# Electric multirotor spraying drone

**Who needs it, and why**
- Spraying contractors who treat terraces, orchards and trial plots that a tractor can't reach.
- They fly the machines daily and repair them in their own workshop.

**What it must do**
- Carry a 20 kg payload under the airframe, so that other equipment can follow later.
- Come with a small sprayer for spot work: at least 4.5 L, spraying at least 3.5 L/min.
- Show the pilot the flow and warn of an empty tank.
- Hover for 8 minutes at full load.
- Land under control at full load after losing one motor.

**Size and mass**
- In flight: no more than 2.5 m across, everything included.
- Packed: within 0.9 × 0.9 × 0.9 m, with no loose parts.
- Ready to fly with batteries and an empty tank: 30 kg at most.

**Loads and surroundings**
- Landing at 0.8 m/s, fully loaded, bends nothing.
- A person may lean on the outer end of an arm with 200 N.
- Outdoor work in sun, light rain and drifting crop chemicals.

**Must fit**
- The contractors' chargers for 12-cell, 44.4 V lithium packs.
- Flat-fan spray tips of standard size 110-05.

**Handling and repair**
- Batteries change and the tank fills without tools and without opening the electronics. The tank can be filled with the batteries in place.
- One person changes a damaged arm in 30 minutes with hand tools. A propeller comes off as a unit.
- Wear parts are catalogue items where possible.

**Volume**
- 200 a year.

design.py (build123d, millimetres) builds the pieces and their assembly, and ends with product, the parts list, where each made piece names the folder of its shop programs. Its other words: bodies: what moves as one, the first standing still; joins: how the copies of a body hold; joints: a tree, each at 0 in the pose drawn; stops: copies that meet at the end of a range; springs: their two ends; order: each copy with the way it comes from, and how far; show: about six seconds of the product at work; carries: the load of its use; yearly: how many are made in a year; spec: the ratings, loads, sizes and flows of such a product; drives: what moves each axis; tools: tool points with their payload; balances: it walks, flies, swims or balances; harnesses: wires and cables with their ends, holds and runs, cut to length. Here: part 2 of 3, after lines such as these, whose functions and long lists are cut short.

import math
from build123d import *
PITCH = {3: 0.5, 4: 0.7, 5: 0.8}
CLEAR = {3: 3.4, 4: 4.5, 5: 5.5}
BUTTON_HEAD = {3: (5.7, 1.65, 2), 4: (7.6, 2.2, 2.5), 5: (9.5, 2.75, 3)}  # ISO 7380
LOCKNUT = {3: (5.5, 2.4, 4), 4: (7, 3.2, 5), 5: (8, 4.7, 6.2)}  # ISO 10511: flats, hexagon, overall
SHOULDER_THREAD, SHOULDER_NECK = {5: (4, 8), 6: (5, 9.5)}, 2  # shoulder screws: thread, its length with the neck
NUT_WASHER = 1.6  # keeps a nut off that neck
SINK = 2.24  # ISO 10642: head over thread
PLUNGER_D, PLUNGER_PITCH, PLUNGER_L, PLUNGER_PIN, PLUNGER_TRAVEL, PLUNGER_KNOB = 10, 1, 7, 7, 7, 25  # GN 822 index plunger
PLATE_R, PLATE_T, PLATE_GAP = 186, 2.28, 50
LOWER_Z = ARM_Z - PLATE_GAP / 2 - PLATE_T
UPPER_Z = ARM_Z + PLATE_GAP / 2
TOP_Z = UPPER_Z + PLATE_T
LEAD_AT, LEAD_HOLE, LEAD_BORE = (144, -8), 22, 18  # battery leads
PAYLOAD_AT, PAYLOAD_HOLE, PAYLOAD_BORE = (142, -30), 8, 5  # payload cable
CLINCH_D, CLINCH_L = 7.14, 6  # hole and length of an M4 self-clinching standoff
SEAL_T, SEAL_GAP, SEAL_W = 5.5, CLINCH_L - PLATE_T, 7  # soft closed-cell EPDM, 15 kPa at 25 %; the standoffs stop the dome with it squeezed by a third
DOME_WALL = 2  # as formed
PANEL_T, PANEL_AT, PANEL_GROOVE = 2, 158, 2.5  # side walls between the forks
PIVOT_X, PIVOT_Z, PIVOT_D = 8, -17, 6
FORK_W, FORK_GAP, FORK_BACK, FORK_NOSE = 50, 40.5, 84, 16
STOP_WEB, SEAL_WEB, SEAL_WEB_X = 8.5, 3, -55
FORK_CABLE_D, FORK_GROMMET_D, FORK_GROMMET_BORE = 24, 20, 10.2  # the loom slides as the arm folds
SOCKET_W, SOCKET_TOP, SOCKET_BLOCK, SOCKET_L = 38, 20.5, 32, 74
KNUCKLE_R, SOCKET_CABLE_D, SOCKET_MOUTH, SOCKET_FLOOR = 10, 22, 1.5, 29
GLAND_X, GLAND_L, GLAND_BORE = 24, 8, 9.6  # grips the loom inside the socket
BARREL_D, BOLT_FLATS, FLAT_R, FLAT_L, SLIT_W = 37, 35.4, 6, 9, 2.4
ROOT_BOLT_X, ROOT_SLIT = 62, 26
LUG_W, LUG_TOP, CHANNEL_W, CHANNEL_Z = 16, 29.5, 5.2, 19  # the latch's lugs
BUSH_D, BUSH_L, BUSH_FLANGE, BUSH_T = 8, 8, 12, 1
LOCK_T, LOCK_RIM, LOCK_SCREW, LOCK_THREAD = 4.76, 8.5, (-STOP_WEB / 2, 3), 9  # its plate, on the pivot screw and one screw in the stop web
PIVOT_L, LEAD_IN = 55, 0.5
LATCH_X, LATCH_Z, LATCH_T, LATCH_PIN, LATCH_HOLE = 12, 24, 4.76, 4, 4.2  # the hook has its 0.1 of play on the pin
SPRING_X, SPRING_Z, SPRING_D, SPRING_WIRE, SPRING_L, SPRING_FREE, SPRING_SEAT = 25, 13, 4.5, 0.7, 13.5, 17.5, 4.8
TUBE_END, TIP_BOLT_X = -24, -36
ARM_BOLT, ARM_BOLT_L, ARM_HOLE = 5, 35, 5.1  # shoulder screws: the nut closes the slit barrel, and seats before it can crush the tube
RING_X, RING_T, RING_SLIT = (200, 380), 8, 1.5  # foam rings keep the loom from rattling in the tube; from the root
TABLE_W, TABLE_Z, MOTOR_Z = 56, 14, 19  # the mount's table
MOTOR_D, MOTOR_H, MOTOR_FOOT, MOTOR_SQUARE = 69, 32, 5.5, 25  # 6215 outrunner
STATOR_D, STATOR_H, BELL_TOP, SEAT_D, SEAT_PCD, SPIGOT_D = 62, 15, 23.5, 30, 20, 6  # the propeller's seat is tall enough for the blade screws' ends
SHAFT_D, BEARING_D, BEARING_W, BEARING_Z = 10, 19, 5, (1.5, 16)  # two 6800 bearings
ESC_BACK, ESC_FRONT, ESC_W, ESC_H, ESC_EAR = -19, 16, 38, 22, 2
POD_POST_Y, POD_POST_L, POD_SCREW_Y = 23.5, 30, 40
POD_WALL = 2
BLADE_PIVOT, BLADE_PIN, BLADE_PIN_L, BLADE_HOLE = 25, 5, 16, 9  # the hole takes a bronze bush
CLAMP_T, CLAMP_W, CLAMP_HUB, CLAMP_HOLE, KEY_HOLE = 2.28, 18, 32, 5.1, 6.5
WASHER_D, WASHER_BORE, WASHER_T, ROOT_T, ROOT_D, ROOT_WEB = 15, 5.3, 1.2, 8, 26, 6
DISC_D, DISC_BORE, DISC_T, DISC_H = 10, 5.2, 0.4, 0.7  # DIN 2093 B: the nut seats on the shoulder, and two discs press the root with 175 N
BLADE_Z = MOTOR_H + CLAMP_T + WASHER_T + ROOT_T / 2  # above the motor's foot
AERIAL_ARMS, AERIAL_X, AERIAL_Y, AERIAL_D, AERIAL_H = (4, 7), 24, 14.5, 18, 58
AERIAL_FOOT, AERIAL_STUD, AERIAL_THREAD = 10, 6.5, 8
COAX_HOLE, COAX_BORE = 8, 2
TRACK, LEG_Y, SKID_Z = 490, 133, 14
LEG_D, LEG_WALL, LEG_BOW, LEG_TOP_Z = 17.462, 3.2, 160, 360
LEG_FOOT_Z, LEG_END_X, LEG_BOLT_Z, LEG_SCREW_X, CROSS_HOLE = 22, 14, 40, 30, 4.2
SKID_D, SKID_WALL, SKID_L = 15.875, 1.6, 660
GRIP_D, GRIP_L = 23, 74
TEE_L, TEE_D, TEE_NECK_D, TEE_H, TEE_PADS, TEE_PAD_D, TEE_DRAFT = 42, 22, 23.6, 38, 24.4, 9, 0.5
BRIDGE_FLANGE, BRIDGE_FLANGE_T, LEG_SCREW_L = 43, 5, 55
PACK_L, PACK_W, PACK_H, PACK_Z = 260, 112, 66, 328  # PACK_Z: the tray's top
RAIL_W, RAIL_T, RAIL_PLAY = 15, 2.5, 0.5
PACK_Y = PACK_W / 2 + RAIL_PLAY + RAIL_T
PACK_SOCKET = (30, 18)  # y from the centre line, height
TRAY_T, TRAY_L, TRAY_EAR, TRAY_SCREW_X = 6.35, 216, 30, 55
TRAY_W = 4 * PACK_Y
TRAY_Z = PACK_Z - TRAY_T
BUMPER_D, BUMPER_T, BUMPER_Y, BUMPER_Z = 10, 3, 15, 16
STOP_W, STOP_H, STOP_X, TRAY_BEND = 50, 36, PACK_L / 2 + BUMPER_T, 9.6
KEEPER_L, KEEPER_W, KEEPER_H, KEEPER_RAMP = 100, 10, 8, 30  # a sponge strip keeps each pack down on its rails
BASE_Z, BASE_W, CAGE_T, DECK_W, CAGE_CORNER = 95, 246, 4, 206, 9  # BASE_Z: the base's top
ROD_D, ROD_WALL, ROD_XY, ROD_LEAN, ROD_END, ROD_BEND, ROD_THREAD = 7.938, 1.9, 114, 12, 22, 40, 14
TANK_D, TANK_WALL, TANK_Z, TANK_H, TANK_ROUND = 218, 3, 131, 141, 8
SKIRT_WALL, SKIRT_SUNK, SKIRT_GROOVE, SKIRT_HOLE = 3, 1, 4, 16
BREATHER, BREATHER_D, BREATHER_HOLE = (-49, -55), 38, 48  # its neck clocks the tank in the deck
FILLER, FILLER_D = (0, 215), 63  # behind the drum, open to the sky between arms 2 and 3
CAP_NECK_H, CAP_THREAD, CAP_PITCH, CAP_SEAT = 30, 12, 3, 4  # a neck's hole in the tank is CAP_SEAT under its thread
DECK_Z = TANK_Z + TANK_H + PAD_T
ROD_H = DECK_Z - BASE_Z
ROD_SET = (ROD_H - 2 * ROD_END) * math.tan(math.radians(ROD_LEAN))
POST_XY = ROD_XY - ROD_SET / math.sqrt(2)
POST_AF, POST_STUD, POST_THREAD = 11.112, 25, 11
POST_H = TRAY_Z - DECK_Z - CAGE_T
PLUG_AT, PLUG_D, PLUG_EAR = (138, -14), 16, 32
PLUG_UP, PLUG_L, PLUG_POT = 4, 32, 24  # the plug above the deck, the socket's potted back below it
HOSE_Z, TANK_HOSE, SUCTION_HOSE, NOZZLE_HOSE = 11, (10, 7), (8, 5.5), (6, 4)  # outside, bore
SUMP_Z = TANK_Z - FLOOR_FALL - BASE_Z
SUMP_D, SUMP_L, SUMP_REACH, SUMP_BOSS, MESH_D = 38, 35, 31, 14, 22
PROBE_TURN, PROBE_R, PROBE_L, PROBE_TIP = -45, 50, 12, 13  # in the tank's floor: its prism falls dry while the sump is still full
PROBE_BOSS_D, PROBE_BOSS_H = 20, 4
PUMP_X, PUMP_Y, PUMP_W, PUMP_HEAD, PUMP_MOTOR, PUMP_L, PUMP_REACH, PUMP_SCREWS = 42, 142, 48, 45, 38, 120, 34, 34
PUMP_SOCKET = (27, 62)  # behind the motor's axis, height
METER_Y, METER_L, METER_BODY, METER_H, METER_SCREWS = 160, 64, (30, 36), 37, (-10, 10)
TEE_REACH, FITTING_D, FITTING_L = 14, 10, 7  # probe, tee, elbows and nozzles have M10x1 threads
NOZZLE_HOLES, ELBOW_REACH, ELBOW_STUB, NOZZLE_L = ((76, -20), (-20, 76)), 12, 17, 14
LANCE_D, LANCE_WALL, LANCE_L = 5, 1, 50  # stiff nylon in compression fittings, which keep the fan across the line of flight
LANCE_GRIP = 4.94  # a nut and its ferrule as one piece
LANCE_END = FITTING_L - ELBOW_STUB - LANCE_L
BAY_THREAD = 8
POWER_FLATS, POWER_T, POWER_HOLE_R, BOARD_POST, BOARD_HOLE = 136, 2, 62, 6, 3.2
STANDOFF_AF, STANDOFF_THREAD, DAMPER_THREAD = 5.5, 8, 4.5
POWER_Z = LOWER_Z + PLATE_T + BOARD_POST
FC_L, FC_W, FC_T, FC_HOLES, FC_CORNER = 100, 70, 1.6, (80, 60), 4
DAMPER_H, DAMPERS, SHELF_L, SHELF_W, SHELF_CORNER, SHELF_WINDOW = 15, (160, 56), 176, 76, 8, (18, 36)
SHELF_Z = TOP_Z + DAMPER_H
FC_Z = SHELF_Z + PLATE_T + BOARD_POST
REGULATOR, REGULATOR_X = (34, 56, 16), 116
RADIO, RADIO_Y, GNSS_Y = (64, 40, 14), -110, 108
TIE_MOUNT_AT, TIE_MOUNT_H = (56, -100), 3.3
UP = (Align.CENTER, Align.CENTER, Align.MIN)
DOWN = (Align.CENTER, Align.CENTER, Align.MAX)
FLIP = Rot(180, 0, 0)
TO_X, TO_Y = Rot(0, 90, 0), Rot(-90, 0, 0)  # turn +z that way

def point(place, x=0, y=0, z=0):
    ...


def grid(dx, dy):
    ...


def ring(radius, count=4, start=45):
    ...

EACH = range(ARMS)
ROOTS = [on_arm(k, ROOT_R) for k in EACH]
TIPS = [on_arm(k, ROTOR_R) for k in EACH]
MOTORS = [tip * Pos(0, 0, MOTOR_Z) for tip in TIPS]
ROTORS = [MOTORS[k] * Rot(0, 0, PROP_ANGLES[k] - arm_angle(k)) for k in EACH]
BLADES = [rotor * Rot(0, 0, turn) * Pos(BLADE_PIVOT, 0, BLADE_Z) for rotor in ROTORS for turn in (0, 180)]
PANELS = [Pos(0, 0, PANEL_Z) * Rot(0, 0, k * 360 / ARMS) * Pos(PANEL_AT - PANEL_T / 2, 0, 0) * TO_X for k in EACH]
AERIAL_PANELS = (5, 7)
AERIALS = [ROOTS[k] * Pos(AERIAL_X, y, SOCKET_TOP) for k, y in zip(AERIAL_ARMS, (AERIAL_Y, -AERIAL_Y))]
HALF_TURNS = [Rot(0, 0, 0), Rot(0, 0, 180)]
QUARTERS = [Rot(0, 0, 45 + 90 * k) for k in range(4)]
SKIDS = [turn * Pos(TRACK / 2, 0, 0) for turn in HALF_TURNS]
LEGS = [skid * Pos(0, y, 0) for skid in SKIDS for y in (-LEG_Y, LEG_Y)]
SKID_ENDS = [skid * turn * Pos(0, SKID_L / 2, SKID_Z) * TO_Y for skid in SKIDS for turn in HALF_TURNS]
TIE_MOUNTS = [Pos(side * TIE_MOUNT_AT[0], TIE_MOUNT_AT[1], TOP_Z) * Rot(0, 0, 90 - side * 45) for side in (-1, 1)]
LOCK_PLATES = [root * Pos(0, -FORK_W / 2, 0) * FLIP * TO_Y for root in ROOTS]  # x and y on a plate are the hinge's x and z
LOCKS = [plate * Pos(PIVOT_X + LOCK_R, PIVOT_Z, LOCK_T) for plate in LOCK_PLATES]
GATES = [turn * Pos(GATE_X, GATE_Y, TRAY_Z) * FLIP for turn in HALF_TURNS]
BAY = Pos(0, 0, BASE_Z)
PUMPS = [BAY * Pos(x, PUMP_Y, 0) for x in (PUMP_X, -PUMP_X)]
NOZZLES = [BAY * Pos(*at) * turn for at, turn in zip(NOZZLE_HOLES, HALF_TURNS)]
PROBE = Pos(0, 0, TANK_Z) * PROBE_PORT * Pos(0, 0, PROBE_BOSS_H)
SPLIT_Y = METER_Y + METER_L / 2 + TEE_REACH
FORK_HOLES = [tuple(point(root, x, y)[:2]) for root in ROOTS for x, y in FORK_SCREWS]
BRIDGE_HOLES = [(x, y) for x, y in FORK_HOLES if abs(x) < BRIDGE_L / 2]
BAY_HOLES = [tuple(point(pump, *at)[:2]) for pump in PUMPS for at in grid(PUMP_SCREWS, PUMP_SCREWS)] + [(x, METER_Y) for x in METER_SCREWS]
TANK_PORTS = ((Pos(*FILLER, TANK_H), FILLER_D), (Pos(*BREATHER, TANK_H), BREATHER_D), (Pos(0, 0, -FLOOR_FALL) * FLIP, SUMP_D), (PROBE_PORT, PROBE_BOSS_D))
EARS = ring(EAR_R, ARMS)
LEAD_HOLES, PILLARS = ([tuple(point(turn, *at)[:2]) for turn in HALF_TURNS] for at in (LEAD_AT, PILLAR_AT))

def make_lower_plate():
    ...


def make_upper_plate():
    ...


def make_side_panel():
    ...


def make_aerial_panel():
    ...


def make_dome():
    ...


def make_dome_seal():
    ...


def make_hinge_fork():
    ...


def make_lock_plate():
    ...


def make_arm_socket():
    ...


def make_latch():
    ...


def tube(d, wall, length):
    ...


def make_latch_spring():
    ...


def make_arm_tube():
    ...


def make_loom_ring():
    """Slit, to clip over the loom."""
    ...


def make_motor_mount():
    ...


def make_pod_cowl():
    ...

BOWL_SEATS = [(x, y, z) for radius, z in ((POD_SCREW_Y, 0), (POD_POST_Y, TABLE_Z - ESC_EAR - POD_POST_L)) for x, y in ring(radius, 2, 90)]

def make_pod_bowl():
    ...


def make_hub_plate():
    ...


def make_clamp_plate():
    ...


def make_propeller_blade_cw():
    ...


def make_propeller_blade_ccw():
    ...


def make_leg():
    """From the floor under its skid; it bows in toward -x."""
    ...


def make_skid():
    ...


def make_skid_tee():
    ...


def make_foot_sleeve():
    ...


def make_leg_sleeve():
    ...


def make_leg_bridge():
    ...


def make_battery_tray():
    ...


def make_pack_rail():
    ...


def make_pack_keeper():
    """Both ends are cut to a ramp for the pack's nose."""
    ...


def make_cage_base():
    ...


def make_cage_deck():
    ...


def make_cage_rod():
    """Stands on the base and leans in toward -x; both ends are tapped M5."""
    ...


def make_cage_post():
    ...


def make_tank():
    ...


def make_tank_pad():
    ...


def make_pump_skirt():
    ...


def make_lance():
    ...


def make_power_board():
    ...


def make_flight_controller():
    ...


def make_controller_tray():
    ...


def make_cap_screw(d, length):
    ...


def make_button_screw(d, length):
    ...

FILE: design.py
def make_tapping_screw():
    with BuildPart() as screw:
        Cylinder(5.5 / 2, 2.4, align=UP)
        fillet(screw.edges().group_by(Axis.Z)[-1], 1)
        Cylinder(2.9 / 2, 10.7, align=DOWN)
        with Locations((0, 0, -10.7)):
            Cone(0.3, 2.9 / 2, 2.3, align=DOWN)
        with Locations((0, 0, 2.4)), PolarLocations(0, 2, angular_range=180):
            Box(2.8, 0.6, 2.6, mode=Mode.SUBTRACT)
    return screw.part


def make_sunk_screw(d, length):
    with BuildPart() as screw:
        Cylinder(d / 2, length, align=DOWN)
        chamfer(screw.edges().group_by(Axis.Z)[0], 0.1 * d)
        Cone(d / 2, d * SINK / 2, d * (SINK - 1) / 2, align=DOWN)
        with BuildSketch():
            RegularPolygon(BUTTON_HEAD[d][2] / 2, 6, major_radius=False)
        extrude(amount=-0.44 * d, mode=Mode.SUBTRACT)
    return screw.part


def make_set_screw():
    with BuildPart() as screw:
        Cylinder(5 / 2, POST_STUD, align=DOWN)
        chamfer(screw.edges().group_by(Axis.Z)[0], 0.6)
        with BuildSketch():
            RegularPolygon(2.5 / 2, 6, major_radius=False)
        extrude(amount=-3, mode=Mode.SUBTRACT)
    return screw.part


def make_shoulder_screw(d, length):
    """The shoulder's end is at z = 0."""
    high, neck, (thread, thread_l) = d / 2 + 1.5, SHOULDER_NECK, SHOULDER_THREAD[d]
    with BuildPart() as screw:
        Cylinder(d / 2 - 0.015, length, align=UP)
        with Locations((0, 0, length)):
            Cylinder(d / 2 + 2, high, align=UP)
        Cylinder(0.38 * thread, neck, align=DOWN)
        with Locations((0, 0, -neck)):
            Cylinder(thread / 2, thread_l - neck, align=DOWN)
        chamfer(screw.edges().group_by(Axis.Z)[0] + screw.edges().group_by(Axis.Z)[-1], 0.4)
        with BuildSketch(Plane.XY.offset(length + high)):
            RegularPolygon(d / 4, 6, major_radius=False)
        extrude(amount=-high / 2, mode=Mode.SUBTRACT)
    return screw.part


def make_thumb_screw():
    with BuildPart() as screw:
        with BuildSketch():
            Circle(16 / 2)
            with PolarLocations(16 / 2, 24):
                Rectangle(0.7, 0.7, rotation=45, mode=Mode.SUBTRACT)
        extrude(amount=3.5)
        Cylinder(4 / 2, 8, align=DOWN)
        chamfer(screw.edges().group_by(Axis.Z)[0], 0.4)
    return screw.part


def make_nut(d, flats, high, overall=0):
    with BuildPart() as nut:
        with BuildSketch():
            RegularPolygon(flats / 2, 6, major_radius=False)
        extrude(amount=high)
        if overall:
            with Locations((0, 0, high)):
                Cone(0.47 * flats, 0.4 * flats, overall - high, align=UP)
        Hole(d / 2)
    return nut.part


def make_dome_standoff():
    # Its hexagon head sinks into the plate and is left off
    return tube(CLINCH_D, (CLINCH_D - 4) / 2, CLINCH_L)


def make_disc_spring():
    """Unloaded; the outer edge stands on z = 0."""
    with BuildPart() as disc:
        with BuildSketch(Plane.XZ):
            Polygon((DISC_D / 2, 0), (DISC_D / 2, DISC_T), (DISC_BORE / 2, DISC_H), (DISC_BORE / 2, DISC_H - DISC_T), align=None)
        revolve(axis=Axis.Z)
    return disc.part


def make_plunger_body():
    """Its shoulder is at z = 0, and the thread points down."""
    with BuildPart() as body:
        with BuildSketch():
            RegularPolygon(12 / 2, 6, major_radius=False)
        extrude(amount=4)
        Cylinder(PLUNGER_D / 2, PLUNGER_L, align=DOWN)
        Cylinder(11 / 2, PLUNGER_TRAVEL + 6, align=UP)
        Hole(PLUNGER_PIN / 2 + 0.02)
        with Locations((0, 0, 1)):
            Cylinder(PLUNGER_PIN / 2 + 1, PLUNGER_TRAVEL + 2, align=UP, mode=Mode.SUBTRACT)  # the collar's run
    return body.part


def make_plunger_knob():
    """Knob and pin, sprung home."""
    head = PLUNGER_TRAVEL + 6.5
    with BuildPart() as knob:
        with Locations((0, 0, head)):
            Cylinder(PLUNGER_KNOB / 2, 5, align=UP)
            fillet(knob.edges().filter_by(GeomType.CIRCLE), 2)
            Cylinder(16 / 2, PLUNGER_TRAVEL + 2, align=DOWN)
            Cylinder(11.6 / 2, PLUNGER_TRAVEL + 2, align=DOWN, mode=Mode.SUBTRACT)
            Cylinder(PLUNGER_PIN / 2 - 0.02, head + PLUNGER_L + PLUNGER_TRAVEL, align=DOWN)
        chamfer(knob.edges().group_by(Axis.Z)[0], LEAD_IN)
        with Locations((0, 0, 1)):
            Cylinder(PLUNGER_PIN / 2 + 0.8, 2, align=UP)
    return knob.part


def make_pillar(length):
    """M3, female at both ends."""
    with BuildPart() as pillar:
        Cylinder(0.59 * STANDOFF_AF, length, align=UP)
        chamfer(pillar.edges().filter_by(GeomType.CIRCLE), 0.08 * STANDOFF_AF)
        with BuildSketch():
            RegularPolygon(STANDOFF_AF / 2, 6, major_radius=False, rotation=30)
        extrude(amount=length, mode=Mode.INTERSECT)
        with Locations((0, 0, 0), (0, 0, length)):
            Cylinder(3 / 2, 2 * STANDOFF_THREAD, mode=Mode.SUBTRACT)
    return pillar.part


def make_standoff(length):
    """M3, male and female; the stud points down from z = 0."""
    with BuildPart() as standoff:
        with BuildSketch():
            RegularPolygon(STANDOFF_AF / 2, 6, major_radius=False)
        extrude(amount=length)
        Cylinder(3 / 2, 6, align=DOWN)
        with Locations((0, 0, length)):
            Hole(3 / 2, STANDOFF_THREAD)
    return standoff.part


def make_spring_pin():
    """As fitted; its slot, toward -y, is set in the line of the load."""
    with BuildPart() as pin:
        Cylinder(LATCH_PIN / 2, LUG_W, align=DOWN)
        chamfer(pin.edges().filter_by(GeomType.CIRCLE), 0.75, 0.4)
        Hole(LATCH_PIN / 2 - 0.8)
        Box(0.48, LATCH_PIN, LUG_W, align=(Align.CENTER, Align.MAX, Align.MAX), mode=Mode.SUBTRACT)
    return pin.part


def make_pivot_bush():
    with BuildPart() as bush:
        Cylinder(BUSH_D / 2, BUSH_L - BUSH_T, align=DOWN)
        chamfer(bush.edges().group_by(Axis.Z)[0], 0.3)
        Cylinder(BUSH_FLANGE / 2, BUSH_T, align=UP)
        Hole(PIVOT_D / 2 + 0.015)
    return bush.part


def make_grommet(hole, bore, panel):
    """The panel lies from z = 0 up, between a tapered lip below and a flange above."""
    with BuildPart() as grommet:
        with Locations((0, 0, panel + 1)):
            Cylinder(hole / 2 + 1.5, 2)
        fillet(grommet.edges().filter_by(GeomType.CIRCLE), 0.8)
        Cone(hole / 2 - 0.8, hole / 2 + 0.7, 2.5, align=DOWN)
        Cylinder(hole / 2, panel, align=UP)
        Hole(bore / 2)
    return grommet.part


def make_stop_bushing():
    """Lines the loom's way through the stop web, which lies from z = 0 up."""
    with BuildPart() as bushing:
        Cylinder(FORK_CABLE_D / 2 + 2, 2, align=DOWN)
        Cylinder(FORK_CABLE_D / 2, 8, align=UP)
        with Locations((0, 0, 3), (0, 0, 6)):
            Cone(FORK_CABLE_D / 2 + 0.4, FORK_CABLE_D / 2 - 0.1, 2)  # barbs
        Hole(FORK_CABLE_D / 2 - 1.5)
    return bushing.part


def make_loom_gland():
    with BuildPart() as gland:
        Cylinder(SOCKET_CABLE_D / 2 + 0.5, GLAND_L)
        chamfer(gland.edges().filter_by(GeomType.CIRCLE), 1.5)
        Hole(GLAND_BORE / 2)
    return gland.part


def make_skid_plug():
    with BuildPart() as plug:
        Cylinder(16 / 2, 3, align=UP)
        fillet(plug.edges().group_by(Axis.Z)[-1], 1.2)
        Cylinder(SKID_D / 2 - SKID_WALL - 0.5, 11, align=DOWN)
        with Locations(*[(0, 0, -z) for z in (3, 6, 9)]):
            Cylinder(SKID_D / 2 - SKID_WALL + 0.2, 0.8)  # ribs
        Cylinder(SKID_D / 2 - SKID_WALL - 1.5, 11, align=DOWN, mode=Mode.SUBTRACT)
    return plug.part


def make_bumper():
    with BuildPart() as bumper:
        Cone(BUMPER_D / 2 - 0.8, BUMPER_D / 2, BUMPER_T, align=DOWN)
    return bumper.part


def make_tie_mount():
    with BuildPart() as mount:
        Box(12.5, 12.5, 1, align=UP)
        Box(6, 4, TIE_MOUNT_H, align=UP)
        with Locations((0, 0, 1)):
            Box(3.2, 4, 1.4, align=UP, mode=Mode.SUBTRACT)
    return mount.part


def make_damper():
    with BuildPart() as damper:
        Cylinder(10 / 2, DAMPER_H, align=UP)
        with Locations((0, 0, 0), (0, 0, DAMPER_H)):
            Cylinder(3 / 2, 2 * DAMPER_THREAD, mode=Mode.SUBTRACT)
    return damper.part


# ---- Bought units ----
def make_motor_base():
    with BuildPart() as base:
        Cylinder(MOTOR_D / 2 - 1, MOTOR_FOOT, align=UP)
        with PolarLocations(26, 6, 30):
            Hole(5)  # cooling air
        Cylinder(BEARING_D / 2 + 3, BEARING_Z[1] + BEARING_W, align=UP)
        Hole(BEARING_D / 2 - 1)
        Cylinder(BEARING_D / 2, BEARING_Z[0] + BEARING_W, align=UP, mode=Mode.SUBTRACT)
        with Locations((0, 0, BEARING_Z[1])):
            Cylinder(BEARING_D / 2, BEARING_W, align=UP, mode=Mode.SUBTRACT)
        with Locations(*grid(MOTOR_SQUARE, MOTOR_SQUARE)):
            Hole(4 / 2)
    return base.part


def make_motor_stator():
    with BuildPart() as stator:
        with BuildSketch(Plane.XY.offset(MOTOR_FOOT + 0.8)):
            Circle(STATOR_D / 2)
            Circle(BEARING_D / 2 + 3, mode=Mode.SUBTRACT)
            with PolarLocations(STATOR_D / 2, 24):
                Rectangle(22, 1.4, mode=Mode.SUBTRACT)  # between the coils
        extrude(amount=STATOR_H)
    return stator.part


def make_motor_bearing():
    return tube(BEARING_D, (BEARING_D - SHAFT_D) / 2, BEARING_W)


def make_motor_bell():
    with BuildPart() as bell:
        with Locations((0, 0, MOTOR_FOOT + 0.6)):
            Cylinder(MOTOR_D / 2, BELL_TOP - MOTOR_FOOT - 0.6, align=UP)
            chamfer(bell.edges().group_by(Axis.Z)[-1], 1.5)
            Cylinder(STATOR_D / 2 + 0.4, STATOR_H + 0.9, align=UP, mode=Mode.SUBTRACT)
        with PolarLocations(23.5, 8, 22.5):
            Hole(5)  # cooling air
        with Locations((0, 0, BELL_TOP)):
            Cylinder(SEAT_D / 2, MOTOR_H - BELL_TOP, align=UP)
        with Locations((0, 0, MOTOR_H)):
            Cylinder(SPIGOT_D / 2 - 0.02, 3, align=UP)
            Cylinder(SHAFT_D / 2 - 0.02, MOTOR_H - 0.5, align=DOWN)
            Cylinder(SHAFT_D / 2 + 1, MOTOR_H - BEARING_Z[1] - BEARING_W - 0.05, align=DOWN)
            with Locations(*ring(SEAT_PCD / 2)):
                Cylinder(3 / 2, 7.5, align=DOWN, mode=Mode.SUBTRACT)
        with Locations((0, 0, BEARING_Z[0] - 0.05)):
            Cylinder(SHAFT_D / 2 + 1.5, 0.8, align=DOWN)  # the shaft's clip
    return bell.part


def make_speed_controller():
    """Hangs from z = 0 by two ears."""
    with BuildPart() as case:
        with BuildSketch(), Locations(((ESC_BACK + ESC_FRONT) / 2, 0)):
            RectangleRounded(ESC_FRONT - ESC_BACK, ESC_W, 2)
        extrude(amount=-ESC_H)
        with Locations((0, 0, -ESC_H)), GridLocations(0, 6, 1, 5):
            Box(2 * ESC_W, 3, 5, mode=Mode.SUBTRACT)  # fins
        with BuildSketch():
            SlotCenterToCenter(2 * POD_POST_Y, 9, rotation=90)
        extrude(amount=-ESC_EAR)
        with Locations(*ring(POD_POST_Y, 2, 90)):
            Hole(CLEAR[3] / 2)
    return case.part


def make_aerial():
    with BuildPart() as aerial:
        with Locations((0, 0, AERIAL_FOOT)):
            Cone(7, 5, AERIAL_H - AERIAL_FOOT, align=UP)
            fillet(aerial.edges().group_by(Axis.Z)[-1], 4)
            Cylinder(AERIAL_D / 2, 18, align=UP)
        with BuildSketch():
            RegularPolygon(8 / 2, 6, major_radius=False)
        extrude(amount=AERIAL_FOOT)
        Cylinder(5 / 2, AERIAL_STUD, align=DOWN)
    return aerial.part


def make_module(length, width, height):
    with BuildPart() as case:
        with BuildSketch():
            RectangleRounded(length, width, 3)
        extrude(amount=height)
        chamfer(case.edges().group_by(Axis.Z)[-1], 1)
    return case.part


def make_satellite_receiver():
    """A puck on its own short mast, which keeps the compass off the power leads."""
    with BuildPart() as unit:
        with Locations((0, 0, 36)):
            Cylinder(25, 14, align=UP)
        fillet(unit.edges().group_by(Axis.Z)[-1], 6)
        Cylinder(4, 36, align=UP)
        Cylinder(18, 3, align=UP)
    return unit.part


def make_battery():
    with BuildPart() as pack:
        with BuildSketch():
            RectangleRounded(PACK_L, PACK_W, 6)
        extrude(amount=PACK_H)
        fillet(pack.edges().group_by(Axis.Z)[-1], 4)
        fillet(pack.edges().group_by(Axis.Z)[0], 2)
        with Locations((PACK_L / 2, PACK_SOCKET[0] - PACK_Y, PACK_SOCKET[1])):
            Box(4, 28, 15)  # the socket's rim
        with BuildSketch(Plane.XY.offset(PACK_H - 18)), Locations((PACK_L / 2 + 8, 8)):
            RectangleRounded(36, 80, 8)  # the handle
            RectangleRounded(26, 70, 3, mode=Mode.SUBTRACT)
        extrude(amount=10)
    return pack.part


def make_tank_neck(d):
    """Its flange is spin-welded to the tank at z = 0."""
    with BuildPart() as neck:
        Cylinder(d / 2, CAP_NECK_H, align=UP)
        Cylinder(d / 2 + 4, 4, align=UP)
        Cylinder((d - CAP_SEAT) / 2, TANK_WALL, align=DOWN)
        Hole((d - CAP_SEAT) / 2 - 2.5)
    return neck.part


def make_tank_cap(d, vented=False):
    """Its gasket lies at z = 0."""
    with BuildPart() as cap:
        with BuildSketch(Plane.XY.offset(3)):
            Circle(d / 2 + 4)
            with PolarLocations(d / 2 + 5.5, 12):
                Circle(2.5, mode=Mode.SUBTRACT)
        extrude(amount=-CAP_THREAD - 3)
        Cylinder(d / 2, CAP_THREAD, align=DOWN, mode=Mode.SUBTRACT)
        if vented:
            Hole(0.75)
    return cap.part


def make_sump():
    """Its flange is welded under the tank at z = 0; the outlet points to +y."""
    with BuildPart() as sump:
        Cylinder(SUMP_D / 2, SUMP_L, align=DOWN)
        Cylinder(SUMP_D / 2 + 4, 3, align=DOWN)
        Cylinder((SUMP_D - CAP_SEAT) / 2, TANK_WALL, align=UP)
        with Locations(Pos(0, 0, HOSE_Z - SUMP_Z) * TO_Y):
            Cylinder(SUMP_BOSS / 2, SUMP_REACH, align=UP)
            Cylinder(TANK_HOSE[1] / 2, SUMP_REACH, align=UP, mode=Mode.SUBTRACT)
        Cylinder((SUMP_D - CAP_SEAT) / 2 - 2.5, SUMP_L, align=DOWN, mode=Mode.SUBTRACT)
        Hole(MESH_D / 2 + 0.15)
    return sump.part


def make_drain_cap():
    """The tank drains into its basket, which comes out with it; the mesh in the windows is left off"""
    plain, long = make_tank_cap(SUMP_D), SUMP_L + TANK_WALL
    with BuildPart() as cap:
        Cylinder(MESH_D / 2, long, align=DOWN)
        Hole(MESH_D / 2 - 1.5)
        with Locations((0, 0, -long / 2)), PolarLocations(0, 2, angular_range=180):
            Box(2 * MESH_D, MESH_D / 2, long - 8, mode=Mode.SUBTRACT)
        add(plain)
    return cap.part


def make_pump():
    """Stands on its head; the inlet is toward +y and the outlet toward -y."""
    with BuildPart() as pump:
        with BuildSketch():
            RectangleRounded(PUMP_W, PUMP_W, 6)
        extrude(amount=PUMP_HEAD)
        Cylinder(PUMP_MOTOR / 2, PUMP_L, align=UP)
        fillet(pump.edges().group_by(Axis.Z)[-1], 2)
        with Locations((0, *PUMP_SOCKET)):
            Box(18, 18, 15, align=DOWN)
        for turn, hose_size in zip(HALF_TURNS, (SUCTION_HOSE, NOZZLE_HOSE)):
            with Locations(turn * Pos(0, PUMP_W / 2, HOSE_Z) * TO_Y):
                Cylinder(hose_size[0] / 2 + 3, PUMP_REACH - PUMP_W / 2, align=UP)
                Cylinder(hose_size[1] / 2, PUMP_REACH - PUMP_W / 2, align=UP, mode=Mode.SUBTRACT)
        with Locations(*grid(PUMP_SCREWS, PUMP_SCREWS)):
            Cylinder(3 / 2, BAY_THREAD, align=UP, mode=Mode.SUBTRACT)
    return pump.part


def make_flow_meter():
    """A push-in inlet toward -y, a threaded outlet toward +y, and an M8 socket on top."""
    with BuildPart() as meter:
        with BuildSketch():
            RectangleRounded(*METER_BODY, 6)
        extrude(amount=METER_H - 7)
        Cylinder(8 / 2, METER_H, align=UP)
        with Locations(Pos(0, METER_L / 2, HOSE_Z) * TO_Y):
            Cylinder(8, METER_L, align=DOWN)
            Cylinder(TANK_HOSE[1] / 2, METER_L, align=DOWN, mode=Mode.SUBTRACT)
            Cylinder(FITTING_D / 2, FITTING_L + 2, align=DOWN, mode=Mode.SUBTRACT)
        with Locations(*[(x, 0) for x in METER_SCREWS]):
            Cylinder(3 / 2, BAY_THREAD, align=UP, mode=Mode.SUBTRACT)
    return meter.part


def make_hose_tee():
    """Push-in ports along x, and a threaded stem along z."""
    with BuildPart() as tee:
        Cylinder(7, 2 * TEE_REACH, rotation=(0, 90, 0))
        Cylinder(6.5, TEE_REACH, align=UP)
        Cylinder(FITTING_D / 2, TEE_REACH + FITTING_L, align=UP)
        chamfer(tee.edges().group_by(Axis.Z)[-1], LEAD_IN)
        Cylinder(SUCTION_HOSE[1] / 2, 2 * TEE_REACH, rotation=(0, 90, 0), mode=Mode.SUBTRACT)
        Cylinder(TANK_HOSE[1] / 2, TEE_REACH + FITTING_L, align=UP, mode=Mode.SUBTRACT)
    return tee.part


def make_probe_boss():
    """Its flange is spin-welded to the tank at z = 0."""
    with BuildPart() as boss:
        Cylinder(PROBE_BOSS_D / 2 + 2, PROBE_BOSS_H, align=UP)
        Cylinder((PROBE_BOSS_D - CAP_SEAT) / 2, TANK_WALL, align=DOWN)
        chamfer(boss.edges().group_by(Axis.Z)[0], LEAD_IN)
        Hole(FITTING_D / 2)
    return boss.part


def make_level_probe():
    """Its shoulder is at z = 0, its prism below and its M8 socket above."""
    with BuildPart() as probe:
        with BuildSketch():
            RegularPolygon(13 / 2, 6, major_radius=False)
        extrude(amount=PROBE_L - 7)
        Cylinder(8 / 2, PROBE_L, align=UP)
        Cylinder(FITTING_D / 2, FITTING_L, align=DOWN)
        Cylinder(3, PROBE_TIP, align=DOWN)
        chamfer(probe.edges().group_by(Axis.Z)[0], 2.5)
    return probe.part


def make_nozzle_elbow():
    with BuildPart() as elbow:
        Box(15, 15, HOSE_Z + 7, align=UP)
        Cylinder(FITTING_D / 2, ELBOW_STUB, align=DOWN)
        with Locations(Pos(0, 0, HOSE_Z) * TO_Y):
            Cylinder(5.5, ELBOW_REACH, align=UP)
            Cylinder(NOZZLE_HOSE[1] / 2, ELBOW_REACH, align=UP, mode=Mode.SUBTRACT)
        with Locations((0, 0, -ELBOW_STUB)):
            Cylinder(1.6, ELBOW_STUB + HOSE_Z + 3, align=UP, mode=Mode.SUBTRACT)
            Cylinder(LANCE_D / 2 + 0.05, FITTING_L, align=UP, mode=Mode.SUBTRACT)
    return elbow.part


def make_lance_nut():
    """The fitting's stub ends at z = 0; the ferrule below it grips the lance."""
    with BuildPart() as nut:
        with BuildSketch(Plane.XY.offset(FITTING_L - 1)):
            RegularPolygon(13 / 2, 6, major_radius=False)
        extrude(amount=-FITTING_L - 3)
        Cylinder(FITTING_D / 2, FITTING_L, align=UP, mode=Mode.SUBTRACT)
        Hole(LANCE_GRIP / 2)
    return nut.part


def make_nozzle():
    """Anti-drip valve and fan tip; the lance ends at z = 0."""
    with BuildPart() as nozzle:
        Cylinder(10, NOZZLE_L - 3, align=DOWN)
        fillet(nozzle.edges().filter_by(GeomType.CIRCLE), 4)
        Cylinder(4.5, NOZZLE_L, align=DOWN)
        Cylinder(FITTING_D / 2, FITTING_L, align=UP)
        Cylinder(LANCE_D / 2 + 0.05, FITTING_L, align=UP, mode=Mode.SUBTRACT)
        Hole(0.8)
        with Locations((0, 0, -NOZZLE_L)):
            Box(10, 1, 3, mode=Mode.SUBTRACT)
    return nozzle.part


def make_payload_socket():
    """The deck's top is at z = 0; the flange and the potted back lie under the deck."""
    with BuildPart() as socket:
        with Locations((0, 0, -CAGE_T)):
            Cylinder(PLUG_D / 2, CAGE_T + PLUG_UP + 7, align=UP)
            Cylinder(PLUG_D / 2 + 3, 2, align=DOWN)
            Cone(5, PLUG_D / 2, PLUG_POT - CAGE_T, align=DOWN)
    return socket.part


def make_payload_plug():
    with BuildPart() as plug:
        Cylinder(PLUG_D / 2 + 4, 15, align=UP)
        Cone(10, 6, PLUG_L, align=UP)
        Cylinder(PLUG_D / 2, 7, align=UP, mode=Mode.SUBTRACT)
    return plug.part


def copies(piece, places):
    return [place * piece for place in places]


def each(places, *offsets):
    return [place * offset for place in places for offset in offsets]


def at_level(spots, z, turn=Rot(0, 0, 0)):
    return [Pos(x, y, z) * turn for x, y in spots]


if __name__ == "__main__":
    pivot = Pos(PIVOT_X, 0, PIVOT_Z) * TO_Y
    pivot_end, plunger, plunger_knob = pivot * Pos(0, 0, FORK_W / 2 - PIVOT_L), make_plunger_body(), make_plunger_knob()
    latch_pin = Pos(LATCH_X, 0, LATCH_Z) * Rot(90, 0, 0)
    root_bolt, tip_bolt = Pos(ROOT_BOLT_X, 0, 0), Pos(TIP_BOLT_X, 0, 0) * TO_Y
    tee_bolts = each(LEGS, Pos(0, 0, SKID_Z) * TO_X, Pos(0, 0, LEG_BOLT_Z) * TO_X)
    filler, breather, drain, probe_port = (Pos(0, 0, TANK_Z) * at for at, _ in TANK_PORTS)
    plug = Pos(*PLUG_AT, DECK_Z + CAGE_T)
    lance_end = Pos(0, 0, LANCE_END)
    clamp_z, discs = ROOT_T / 2 + WASHER_T, Pos(0, 0, BLADE_PIN_L / 2)
    m3x6, m3x8, m4x12 = make_button_screw(3, 6), make_button_screw(3, 8), make_button_screw(4, 12)
    arm_bolt, m4_sunk, m4_nut, m4_washer = make_shoulder_screw(ARM_BOLT, ARM_BOLT_L), make_sunk_screw(4, 10), make_nut(4, *LOCKNUT[4]), tube(9, 2.35, NUT_WASHER)
    bolt_seat, nut_seat, on_washer = Pos(0, 0, BOLT_FLATS / 2 - ARM_BOLT_L), FLIP * Pos(0, 0, BOLT_FLATS / 2), Pos(0, 0, NUT_WASHER)
    board_posts = at_level(ring(POWER_HOLE_R), POWER_Z - BOARD_POST) + at_level(grid(*FC_HOLES), FC_Z - BOARD_POST)
    assembly = Compound(children=[
        Pos(0, 0, LOWER_Z) * make_lower_plate(),  # Lower plate-1
        Pos(0, 0, UPPER_Z) * make_upper_plate(),  # Upper plate-1
        *copies(make_hinge_fork(), ROOTS),  # Hinge fork
        *copies(make_grommet(FORK_GROMMET_D, FORK_GROMMET_BORE, SEAL_WEB), each(ROOTS, Pos(SEAL_WEB_X + SEAL_WEB, 0, 0) * TO_X * FLIP)),  # Root grommet
        *copies(make_stop_bushing(), each(ROOTS, Pos(-STOP_WEB, 0, 0) * TO_X)),  # Stop bushing
        *copies(m4x12, at_level([h for h in FORK_HOLES if h not in BRIDGE_HOLES], LOWER_Z, FLIP)),  # Lower screw
        *copies(m4x12, at_level(FORK_HOLES, TOP_Z)),  # Upper screw
        *copies(make_side_panel(), [PANELS[k] for k in EACH if k not in AERIAL_PANELS]),  # Side panel
        *copies(make_aerial_panel(), [PANELS[k] for k in AERIAL_PANELS]),  # Aerial panel
        *copies(make_grommet(COAX_HOLE, COAX_BORE, PANEL_T), [PANELS[k] for k in AERIAL_PANELS]),  # Coax grommet
        *copies(make_grommet(LEAD_HOLE, LEAD_BORE, PLATE_T), at_level(LEAD_HOLES, LOWER_Z)),  # Lead grommet
        Pos(*PAYLOAD_AT, LOWER_Z) * make_grommet(PAYLOAD_HOLE, PAYLOAD_BORE, PLATE_T),  # Payload grommet-1
        *copies(make_pillar(PLATE_GAP), at_level(PILLARS, LOWER_Z + PLATE_T, Rot(0, 0, 90))),  # Lead pillar
        *copies(m3x8, at_level(PILLARS, LOWER_Z, FLIP) + at_level(PILLARS, TOP_Z)),  # Pillar screw
        *copies(make_dome_standoff(), at_level(EARS, UPPER_Z)),  # Dome standoff
        Pos(0, 0, TOP_Z) * make_dome_seal(),  # Dome seal-1
        Pos(0, 0, TOP_Z + SEAL_GAP) * make_dome(),  # Dome-1
        *copies(make_thumb_screw(), at_level(EARS, TOP_Z + SEAL_GAP + DOME_WALL)),  # Thumb screw

        *copies(make_arm_socket(), ROOTS),  # Arm socket
        *copies(make_pivot_bush(), each(ROOTS, pivot * Pos(0, 0, SOCKET_W / 2), pivot * FLIP * Pos(0, 0, SOCKET_W / 2))),  # Pivot bush
        *copies(make_shoulder_screw(PIVOT_D, PIVOT_L), each(ROOTS, pivot_end)),  # Pivot screw
        *copies(tube(10, 2.35, 1), each(ROOTS, pivot_end * FLIP)),  # Pivot washer
        *copies(make_nut(5, *LOCKNUT[5]), each(ROOTS, pivot_end * FLIP * Pos(0, 0, 1))),  # Pivot nut
        *copies(make_lock_plate(), LOCK_PLATES),  # Lock plate
        *copies(m4x12, each(LOCK_PLATES, Pos(*LOCK_SCREW, LOCK_T))),  # Lock screw
        *copies(plunger, LOCKS),  # Fold plunger
        *copies(plunger_knob, LOCKS),  # Fold plunger knob
        *copies(make_latch(), each(ROOTS, latch_pin * Pos(0, 0, -LATCH_T / 2))),  # Latch
        *copies(make_spring_pin(), each(ROOTS, latch_pin * Pos(0, 0, LUG_W / 2) * Rot(0, 0, -90))),  # Latch pin
        *copies(make_latch_spring(), each(ROOTS, Pos(SPRING_X, 0, SPRING_Z))),  # Latch spring
        *copies(make_loom_gland(), each(ROOTS, Pos(GLAND_X, 0, 0) * TO_X)),  # Loom gland
        *copies(make_arm_tube(), each(ROOTS, Pos(SOCKET_FLOOR, 0, 0))),  # Arm tube
        *copies(make_loom_ring(), each(ROOTS, *[Pos(x - RING_T / 2, 0, 0) * TO_X for x in RING_X])),  # Loom ring
        *copies(arm_bolt, each(ROOTS, root_bolt * bolt_seat)),  # Root bolt
        *copies(m4_washer, each(ROOTS, root_bolt * nut_seat)),  # Root washer
        *copies(m4_nut, each(ROOTS, root_bolt * nut_seat * on_washer)),  # Root nut
        *copies(make_aerial(), AERIALS),  # Aerial

        *copies(make_motor_mount(), TIPS),  # Motor mount
        *copies(arm_bolt, each(TIPS, tip_bolt * bolt_seat)),  # Tip bolt
        *copies(m4_washer, each(TIPS, tip_bolt * nut_seat)),  # Tip washer
        *copies(m4_nut, each(TIPS, tip_bolt * nut_seat * on_washer)),  # Tip nut
        *copies(make_motor_base(), MOTORS),  # Motor base
        *copies(make_motor_stator(), MOTORS),  # Motor stator
        *copies(make_motor_bearing(), each(MOTORS, *[Pos(0, 0, z) for z in BEARING_Z])),  # Motor bearing
        *copies(make_motor_bell(), ROTORS),  # Motor bell
        *copies(m4_sunk, each(TIPS, *at_level(grid(MOTOR_SQUARE, MOTOR_SQUARE), TABLE_Z, FLIP))),  # Motor screw
        *copies(make_speed_controller(), each(TIPS, Pos(0, 0, TABLE_Z))),  # Speed controller
        *copies(make_standoff(POD_POST_L), each(TIPS, *at_level(ring(POD_POST_Y, 2, 90), TABLE_Z - ESC_EAR, FLIP))),  # Pod standoff
        *copies(make_pod_bowl(), TIPS),  # Pod bowl
        *copies(make_pod_cowl(), TIPS),  # Pod cowl
        *copies(m3x8, each(TIPS, *[Pos(x, y, z - POD_WALL) * FLIP for x, y, z in BOWL_SEATS[2:]])),  # Bowl screw

        *copies(make_tapping_screw(), each(TIPS, *[Pos(x, y, z - POD_WALL) * FLIP for x, y, z in BOWL_SEATS[:2]])),  # Cowl screw

        *copies(make_hub_plate(), each(ROTORS, Pos(0, 0, MOTOR_H))),  # Hub plate
        *copies(m3x8, each(ROTORS, *at_level(ring(SEAT_PCD / 2), MOTOR_H + CLAMP_T))),  # Hub screw
        *copies(make_clamp_plate(), each(ROTORS, Pos(0, 0, BLADE_Z + clamp_z))),  # Clamp plate
        *copies(make_propeller_blade_cw(), [place for n, place in enumerate(BLADES) if n // 2 % 2 == 0]),  # Propeller blade CW
        *copies(make_propeller_blade_ccw(), [place for n, place in enumerate(BLADES) if n // 2 % 2 == 1]),  # Propeller blade CCW
        *copies(tube(BLADE_HOLE, (BLADE_HOLE - BLADE_PIN) / 2 - 0.015, ROOT_T), each(BLADES, Pos(0, 0, -ROOT_T / 2))),  # Blade bush
        *copies(tube(WASHER_D, (WASHER_D - WASHER_BORE) / 2, WASHER_T), each(BLADES, Pos(0, 0, -clamp_z), Pos(0, 0, ROOT_T / 2))),  # Friction washer
        *copies(make_disc_spring(), each(BLADES, discs * FLIP, discs)),  # Disc spring
        *copies(make_shoulder_screw(BLADE_PIN, BLADE_PIN_L), each(BLADES, Pos(0, 0, -clamp_z - CLAMP_T))),  # Clamp screw
        *copies(m4_washer, each(BLADES, Pos(0, 0, -clamp_z - CLAMP_T) * FLIP)),  # Clamp washer
        *copies(m4_nut, each(BLADES, Pos(0, 0, -clamp_z - CLAMP_T) * FLIP * on_washer)),  # Clamp nut

        *copies(make_leg_bridge(), each(HALF_TURNS, Pos(0, LEG_Y, LEG_TOP_Z))),  # Leg bridge
        *copies(make_button_screw(4, 16), at_level(BRIDGE_HOLES, LOWER_Z - BRIDGE_FLANGE_T, FLIP)),  # Bridge screw
        *copies(make_leg(), LEGS),  # Leg
        *copies(make_cap_screw(4, LEG_SCREW_L), each(LEGS, Pos(LEG_SCREW_X - TRACK / 2, 0, PACK_Z) * FLIP)),  # Leg screw
        *copies(make_leg_sleeve(), each(LEGS, Pos(0, 0, LEG_TOP_Z - LEG_BOW - GRIP_L))),  # Leg sleeve
        *copies(make_skid_tee(), each(LEGS, Pos(0, 0, SKID_Z))),  # Skid tee
        *copies(make_button_screw(4, 30), each(tee_bolts, Pos(0, 0, TEE_PADS / 2))),  # Tee bolt
        *copies(m4_nut, each(tee_bolts, FLIP * Pos(0, 0, TEE_PADS / 2))),  # Tee locknut
        *copies(make_skid(), each(SKIDS, Pos(0, 0, SKID_Z))),  # Skid
        *copies(make_foot_sleeve(), each(SKID_ENDS, FLIP)),  # Foot sleeve
        *copies(make_skid_plug(), SKID_ENDS),  # Skid plug

        Pos(0, 0, TRAY_Z) * make_battery_tray(),  # Battery tray-1
        *copies(m4x12, at_level(grid(2 * TRAY_SCREW_X, 2 * LEG_Y), TRAY_Z, FLIP)),  # Tray screw
        *copies(make_pack_rail(), each(HALF_TURNS, Pos(0, 0, PACK_Z), Pos(0, TRAY_W / 2, PACK_Z) * Rot(0, 0, 180))),  # Pack rail
        *copies(make_pack_keeper(), each(HALF_TURNS, Pos(0, PACK_Y, LOWER_Z - KEEPER_H / 2) * FLIP)),  # Pack keeper
        *copies(plunger, GATES),  # Pack plunger
        *copies(plunger_knob, GATES),  # Pack plunger knob
        *copies(make_bumper(), each(HALF_TURNS, *[Pos(-STOP_X, PACK_Y + y, PACK_Z + BUMPER_Z) * TO_X * FLIP for y in (-BUMPER_Y, BUMPER_Y)])),  # Tray bumper
        *copies(make_battery(), each(HALF_TURNS, Pos(0, PACK_Y, PACK_Z + RAIL_T))),  # Battery

        Pos(0, 0, BASE_Z) * make_cage_base(),  # Cage base-1
        Pos(0, 0, DECK_Z) * make_cage_deck(),  # Cage deck-1
        *copies(make_cage_rod(), each(QUARTERS, Pos(ROD_XY * math.sqrt(2), 0, BASE_Z))),  # Cage rod
        *copies(make_button_screw(5, 16), each(QUARTERS, Pos(ROD_XY * math.sqrt(2), 0, BASE_Z - CAGE_T) * FLIP)),  # Rod screw
        *copies(make_set_screw(), at_level(grid(2 * POST_XY, 2 * POST_XY), DECK_Z + (CAGE_T + POST_STUD) / 2)),  # Post stud
        *copies(make_cage_post(), at_level(grid(2 * POST_XY, 2 * POST_XY), DECK_Z + CAGE_T)),  # Cage post
        *copies(make_sunk_screw(4, 12), at_level(grid(2 * POST_XY, 2 * POST_XY), PACK_Z)),  # Post screw
        Pos(0, 0, TANK_Z) * make_tank(),  # Tank-1
        Pos(0, 0, TANK_Z + TANK_H) * make_tank_pad(),  # Tank pad-1
        filler * make_tank_neck(FILLER_D),  # Filler neck-1
        filler * Pos(0, 0, CAP_NECK_H) * make_tank_cap(FILLER_D),  # Filler cap-1
        breather * make_tank_neck(BREATHER_D),  # Breather neck-1
        breather * Pos(0, 0, CAP_NECK_H) * make_tank_cap(BREATHER_D, vented=True),  # Breather cap-1
        BAY * Pos(0, 0, -SKIRT_SUNK) * make_pump_skirt(),  # Pump skirt-1
        BAY * Pos(0, 0, SUMP_Z) * make_sump(),  # Sump-1
        drain * Pos(0, 0, SUMP_L) * make_drain_cap(),  # Sump strainer-1
        probe_port * make_probe_boss(),  # Probe boss-1
        PROBE * make_level_probe(),  # Level probe-1
        *copies(make_pump(), PUMPS),  # Pump
        BAY * Pos(0, METER_Y, 0) * make_flow_meter(),  # Flow meter-1
        BAY * Pos(0, SPLIT_Y, HOSE_Z) * FLIP * TO_Y * make_hose_tee(),  # Hose tee-1
        *copies(make_button_screw(3, 10), at_level(BAY_HOLES, BASE_Z - CAGE_T, FLIP)),  # Bay screw
        *copies(make_nozzle_elbow(), NOZZLES),  # Nozzle elbow
        *copies(make_nut(FITTING_D, 16, 5), each(NOZZLES, Pos(0, 0, -CAGE_T) * FLIP)),  # Elbow nut
        *copies(make_lance(), each(NOZZLES, lance_end)),  # Lance
        *copies(make_lance_nut(), each(NOZZLES, Pos(0, 0, -ELBOW_STUB)) + each(NOZZLES, lance_end * Pos(0, 0, FITTING_L) * FLIP)),  # Lance nut
        *copies(make_nozzle(), each(NOZZLES, lance_end)),  # Nozzle
        plug * make_payload_socket(),  # Payload socket-1
        plug * make_nut(PLUG_D, 19, 3),  # Socket nut-1
        plug * Pos(0, 0, PLUG_UP) * make_payload_plug(),  # Payload plug-1

        Pos(0, 0, POWER_Z) * make_power_board(),  # Power board-1
        Pos(0, 0, SHELF_Z) * make_controller_tray(),  # Controller tray-1
        Pos(0, 0, FC_Z) * make_flight_controller(),  # Flight controller-1
        *copies(make_pillar(BOARD_POST), board_posts),  # Board standoff
        *copies(make_button_screw(3, 16), each(board_posts, Pos(0, 0, -PLATE_T) * FLIP)),  # Board screw
        *copies(make_nut(3, *LOCKNUT[3]), at_level(ring(POWER_HOLE_R), POWER_Z + POWER_T) + at_level(grid(*FC_HOLES), FC_Z + FC_T)),  # Board nut
        *copies(make_damper(), at_level(grid(*DAMPERS), TOP_Z)),  # Damper
        *copies(m3x6, at_level(grid(*DAMPERS), UPPER_Z, FLIP) + at_level(grid(*DAMPERS), SHELF_Z + PLATE_T)),  # Damper screw
        Pos(REGULATOR_X, 0, TOP_Z) * make_module(*REGULATOR),  # Pump regulator-1
        Pos(-REGULATOR_X, 0, TOP_Z) * make_module(*REGULATOR),  # Avionics regulator-1
        Pos(0, RADIO_Y, TOP_Z) * make_module(*RADIO),  # Radio-1
        *copies(make_tie_mount(), TIE_MOUNTS),  # Tie mount
        Pos(0, GNSS_Y, TOP_Z) * make_satellite_receiver(),  # Satellite receiver-1
    ])


# ---- The product's description ----
def names(piece, count, k=0):
    """The k-th set of that many copies."""
    return [f"{piece}-{k * count + n + 1}" for n in range(count)]


def one(k, *pieces):
    return [f"{piece}-{k + 1}" for piece in pieces]


def blade_name(n):
    return f"Propeller blade {'CCW' if n // 2 % 2 else 'CW'}-{n // 4 * 2 + n % 2 + 1}"


def put(what, come_from=None, travel=30):
    return {"put": [what] if isinstance(what, str) else what, **({"from": come_from, "travel": travel} if come_from else {})}


def thread(male, d, start, end, pitch=None):
    return {"male": male, "d": d, "pitch": pitch or PITCH[d], "from": list(start), "to": list(end)}


def tapped(d, spots, z0, z1):
    return [thread(False, d, (x, y, z0), (x, y, z1)) for x, y in spots]


def unit(name, material, finish, grams, threads=None, **more):
    return {"bought": name, "material": material, "finish": finish, "grams": grams, **({"threads": threads} if threads else {}), **more}


def grommet_unit(hole, bore, panel, grams, slit=False):
    return unit(f"{'slit ' * slit}push-fit rubber grommet for a {hole} mm hole, {hole} x {bore}, {panel:.2g} mm panel, EPDM", "rubber EPDM", "black rubber", grams, flexible=True)


def pillar_unit(length, grams, *threads):
    return unit(f"hexagon standoff M3 x {length}, female-female, 5.5 across flats, brass", "brass", "brass", grams, [t for span in threads for t in tapped(3, CENTRE, *span)])


def shoulder_unit(d, length, finish, grams):
    size, long = SHOULDER_THREAD[d]
    return unit(f"shoulder screw {d} x {length}, M{size}, stainless A2-70", "stainless steel 304", finish, grams, [thread(True, size, (0, 0, -SHOULDER_NECK), (0, 0, -long))])


def neck_unit(d, grams):
    return unit(f"spin-weld tank neck {d} x {CAP_PITCH}", "HDPE", GREY, grams, [thread(True, d, (0, 0, CAP_NECK_H), (0, 0, CAP_NECK_H - CAP_THREAD - 4), CAP_PITCH)])


def cap_unit(kind, d, finish, grams):
    return unit(f"{kind} {d} x {CAP_PITCH} with FKM gasket", "PP", finish, grams, [thread(False, d, (0, 0, 0), (0, 0, -CAP_THREAD), CAP_PITCH)])


def fitting_thread(male, place, length):
    return thread(male, FITTING_D, point(place), point(place, z=length), 1)


FRAME = HALF_TURNS[0]
ABOVE, BELOW, REAR, FRONT, CENTRE = [0, 0, 1], [0, 0, -1], [0, 1, 0], [0, -1, 0], [(0, 0)]
ARM_RESTS = {0: "Skid tee-2", 3: "Skid tee-3", 4: "Skid tee-4", 7: "Skid tee-1"}
ALLOY, LAMINATE, NYLON = "aluminium 6061-T6", "phenolic laminate", "PA6-GF30"
ANODISED, BLACK, GREY = "black anodised", "black plastic", "#7c7e84 plastic"
MOTOR = "brushless outrunner motor 6215, 170 KV, 44.4 V, 1900 W, sensorless, sealed bearings"
PLUNGER = "mini index plunger GN 822 with rest position, M10x1, pin 7, travel 7, spring-loaded, stainless, with thread lock"
MADE = {
    "Lower plate": (ALLOY, ANODISED), "Upper plate": (ALLOY, ANODISED), "Hinge fork": (ALLOY, ANODISED),
    "Side panel": ("ASA", BLACK), "Aerial panel": ("ASA", BLACK), "Dome": ("ASA", "#26262e plastic"), "Dome seal": ("foam", "black rubber"),
    "Arm socket": (ALLOY, ANODISED), "Lock plate": (ALLOY, ANODISED),
    "Latch": ("stainless steel 420", "blackened steel"), "Latch spring": ("stainless steel 304", "stainless steel"),
    "Arm tube": ("aluminium 7075-T6", ANODISED), "Loom ring": ("foam", "black rubber"), "Motor mount": (ALLOY, ANODISED),
    "Pod bowl": (NYLON, BLACK), "Pod cowl": (NYLON, BLACK),
    "Hub plate": ("aluminium 7075-T6", ANODISED), "Clamp plate": ("aluminium 7075-T6", ANODISED),
    "Propeller blade CW": (NYLON, BLACK), "Propeller blade CCW": (NYLON, BLACK),
    "Leg bridge": (ALLOY, ANODISED), "Leg": ("aluminium 7075-T6", ANODISED), "Skid": ("aluminium 7075-T6", ANODISED), "Skid tee": (NYLON, BLACK),
    "Leg sleeve": ("rubber EPDM", "black rubber"), "Foot sleeve": ("foam", "black rubber"),
    "Battery tray": ("aluminium 5052-H32", ANODISED), "Pack rail": ("PVC", BLACK), "Pack keeper": ("foam", "black rubber"),
    "Cage base": (LAMINATE, BLACK), "Cage deck": (LAMINATE, BLACK),
    "Cage rod": (ALLOY, ANODISED), "Cage post": (ALLOY, ANODISED), "Tank": ("HDPE", GREY), "Tank pad": ("foam", "black rubber"),
    "Pump skirt": ("PVC", GREY), "Lance": ("PA6", "clear"),
    "Power board": ("FR4", BLACK), "Flight controller": ("FR4", "green plastic"), "Controller tray": ("stainless steel 304", "stainless steel")}
MADE_THREADS = {"Cage rod": [*tapped(5, CENTRE, 0, ROD_THREAD), *tapped(5, [(-ROD_SET, 0)], ROD_H, ROD_H - ROD_THREAD)],
                "Cage post": [*tapped(5, CENTRE, 0, ROD_THREAD), *tapped(4, CENTRE, POST_H, POST_H - POST_THREAD)]}
SCREWS = {"Lower screw": "ISO7380 M4x12", "Upper screw": "ISO7380 M4x12", "Bridge screw": "ISO7380 M4x16", "Tray screw": "ISO7380 M4x12",
          "Leg screw": "ISO4762 M4x55", "Post stud": "ISO4026 M5x25", "Pillar screw": "ISO7380 M3x8", "Lock screw": "ISO7380 M4x12",
          "Tee bolt": "ISO7380 M4x30", "Rod screw": "ISO7380 M5x16", "Motor screw": "ISO10642 M4x10", "Post screw": "ISO10642 M4x12",
          "Bowl screw": "ISO7380 M3x8", "Hub screw": "ISO7380 M3x8", "Bay screw": "ISO7380 M3x10", "Cowl screw": "TAPPING 2.9x13",
          "Board screw": "ISO7380 M3x16", "Damper screw": "ISO7380 M3x6", "Board nut": "ISO10511 M3",
          "Root nut": "ISO10511 M4", "Tip nut": "ISO10511 M4", "Clamp nut": "ISO10511 M4", "Tee locknut": "ISO10511 M4",
          "Pivot nut": "ISO7040 M5", "Pivot washer": "ISO7089 M5"}
LOCKED = [f"{kind} screw" for kind in ("Lower", "Upper", "Bridge", "Tray", "Leg", "Rod", "Motor", "Post", "Hub", "Bowl", "Bay", "Board", "Damper", "Pillar", "Lock")] + ["Post stud"]
UNITS = {
    "Root grommet": grommet_unit(FORK_GROMMET_D, FORK_GROMMET_BORE, SEAL_WEB, 2.4, slit=True), "Coax grommet": grommet_unit(COAX_HOLE, COAX_BORE, PANEL_T, 0.6, slit=True),
    "Lead grommet": grommet_unit(LEAD_HOLE, LEAD_BORE, PLATE_T, 1.6), "Payload grommet": grommet_unit(PAYLOAD_HOLE, PAYLOAD_BORE, PLATE_T, 0.5),
    "Stop bushing": unit("barbed push-in cable bushing for a 24 mm hole, bore 21, EPDM", "rubber EPDM", "black rubber", 1.7, flexible=True),
    "Loom gland": unit("slit cable gland insert 23 x 8 for a 10 mm cable, EPDM", "rubber EPDM", "black rubber", 3, flexible=True),
    "Thumb screw": unit("knurled thumb screw M4 x 8, low, head 16 x 3.5, with locking patch", "stainless steel 303", "blackened steel", 6, [thread(True, 4, (0, 0, 0), (0, 0, -8))]),
    "Dome standoff": unit("self-clinching standoff M4 x 6, through thread, stainless", "stainless steel 303", "stainless steel", 1.5, tapped(4, CENTRE, CLINCH_L, 0)),
    "Latch pin": unit("slotted spring pin ISO 8752 4 x 16, heavy duty, 11.24 kN", "stainless steel 420", "stainless steel", 0.933),
    "Pivot bush": unit("flanged composite bush 6 x 8 x 8, flange 12", "mild steel strip with sintered bronze and PTFE lining", "tin-plated steel", 1.79),
    **{f"{kind} plunger": unit(PLUNGER, "stainless steel 303", "stainless steel", 9, [thread(True, PLUNGER_D, (0, 0, 0), (0, 0, -PLUNGER_L), PLUNGER_PITCH)])
       for kind in ("Fold", "Pack")},
    **{f"{kind} plunger knob": unit(PLUNGER, "stainless steel 303", BLACK, 15) for kind in ("Fold", "Pack")},
    "Pivot screw": shoulder_unit(PIVOT_D, PIVOT_L, "stainless steel", 16), "Clamp screw": shoulder_unit(BLADE_PIN, BLADE_PIN_L, "blackened steel", 4.9),
    **{f"{end} bolt": shoulder_unit(ARM_BOLT, ARM_BOLT_L, "blackened steel", 7.9) for end in ("Root", "Tip")},
    **{f"{kind} washer": unit("thick washer M4, 4.3 x 9 x 1.6, stainless", "stainless steel 304", "blackened steel", 0.6) for kind in ("Root", "Tip", "Clamp")},
    "Friction washer": unit("ptfe washer M5, 5.3 x 15 x 1.2, wide", "PTFE", "white plastic", 0.4),
    "Blade bush": unit("sintered bronze bush 5 x 9 x 8", "sintered bronze", "bronze", 2.4),
    "Disc spring": unit("disc spring DIN 2093 B, 10 x 5.2 x 0.4, 209 N, stainless", "stainless spring steel 301", "stainless steel", 0.18, flexible=True),
    "Motor base": unit(MOTOR, "aluminium 7075", ANODISED, 50, tapped(4, grid(MOTOR_SQUARE, MOTOR_SQUARE), 0, MOTOR_FOOT)),
    "Motor stator": unit(MOTOR, "copper on silicon steel", "copper", 205),
    "Motor bearing": unit(MOTOR, "stainless steel", "stainless steel", 5.5),
    "Motor bell": unit(MOTOR, "aluminium and steel", "grey anodised", 130, tapped(3, ring(SEAT_PCD / 2), MOTOR_H, MOTOR_H - 7.5)),
    "Speed controller": unit("brushless speed controller (ESC) 60 A, 12S, potted in a finned case", "aluminium", ANODISED, 70),
    "Pod standoff": unit("male-female hexagon standoff M3 x 30 + 6, 5.5 across flats, stainless, with thread lock", "stainless steel 303", "stainless steel", 6,
                         [thread(True, 3, (0, 0, 0), (0, 0, -6)), *tapped(3, CENTRE, POD_POST_L, POD_POST_L - STANDOFF_THREAD)]),
    "Board standoff": pillar_unit(BOARD_POST, 1.05, (0, BOARD_POST)),
    "Lead pillar": pillar_unit(PLATE_GAP, 10.38, (0, STANDOFF_THREAD), (PLATE_GAP, PLATE_GAP - STANDOFF_THREAD)),
    "Aerial": unit("stub antenna 2.4 GHz, M5 stud, coax tail", "TPU", BLACK, 14, [thread(True, 5, (0, 0, 0), (0, 0, -AERIAL_STUD))]),
    "Skid plug": unit("tube end plug or cap, plug for tube dia. 16 x 1-2", "polyethylene", BLACK, 1, flexible=True),
    "Battery": unit("lithium polymer battery pack 12S, 44.4 V, 14 Ah, 25 C, in a hard case with handle, protection board, thermistor, anti-spark socket and a 250 A main fuse in the positive that breaks 5 kA and carries 370 A for 10 s", "PC", BLACK, 4000),
    "Tray bumper": {"bought": "FOOT 10x3", "material": "rubber", "finish": "black rubber"},
    "Filler neck": neck_unit(FILLER_D, 30), "Filler cap": cap_unit("screw cap", FILLER_D, "light grey plastic", 24),
    "Breather neck": neck_unit(BREATHER_D, 18), "Breather cap": cap_unit("vented screw cap", BREATHER_D, "light grey plastic", 12),
    "Sump": unit("weld-on tank sump 38 x 3, push-in outlet 10 mm", "HDPE", BLACK, 22,
                 [thread(True, SUMP_D, (0, 0, -SUMP_L), (0, 0, CAP_THREAD + 4 - SUMP_L), CAP_PITCH)]),
    "Probe boss": unit("spin-weld tank boss M10x1", "HDPE", GREY, 2, [fitting_thread(False, Pos(0, 0, PROBE_BOSS_H), -FITTING_L)]),
    "Sump strainer": cap_unit("drain cap with 50-mesh strainer basket", SUMP_D, BLACK, 16),
    "Level probe": unit("optical liquid level sensor 5 V, M10x1 with FKM washer, M8 socket", "PPSU", BLACK, 6, [fitting_thread(True, FRAME, -FITTING_L)]),
    "Pump": unit("diaphragm pump 12 V 20 W, 2 L/min, 4 bar, FKM valves, sealed and suppressed motor, push-in 8 and 6 mm", "PP", BLACK, 350,
                 tapped(3, grid(PUMP_SCREWS, PUMP_SCREWS), 0, BAY_THREAD)),
    "Flow meter": unit("turbine flow meter 0.3 to 6 L/min, 2 %, 5 V, push-in 10 mm, M8 socket", "acetal (POM)", "white plastic", 50,
                       [*tapped(3, [(x, 0) for x in METER_SCREWS], 0, BAY_THREAD), fitting_thread(False, Pos(0, METER_L / 2, HOSE_Z) * TO_Y, -FITTING_L - 2)]),
    "Hose tee": unit("push-in branch tee M10x1, 8 mm tube, swivelling, FKM seals", "acetal (POM)", BLACK, 9, [fitting_thread(True, Pos(0, 0, TEE_REACH), FITTING_L)]),
    "Nozzle elbow": unit("bulkhead elbow M10x1, push-in 6 mm to compression 5 mm", "acetal (POM)", BLACK, 8, [fitting_thread(True, FRAME, -ELBOW_STUB)]),
    "Elbow nut": {"bought": "ISO4035 M10x1", "finish": "blackened steel"},
    "Lance nut": unit("compression nut M10x1 with ferrule, for 5 mm tube", "acetal (POM)", BLACK, 1.5, [fitting_thread(False, FRAME, FITTING_L - 1)]),
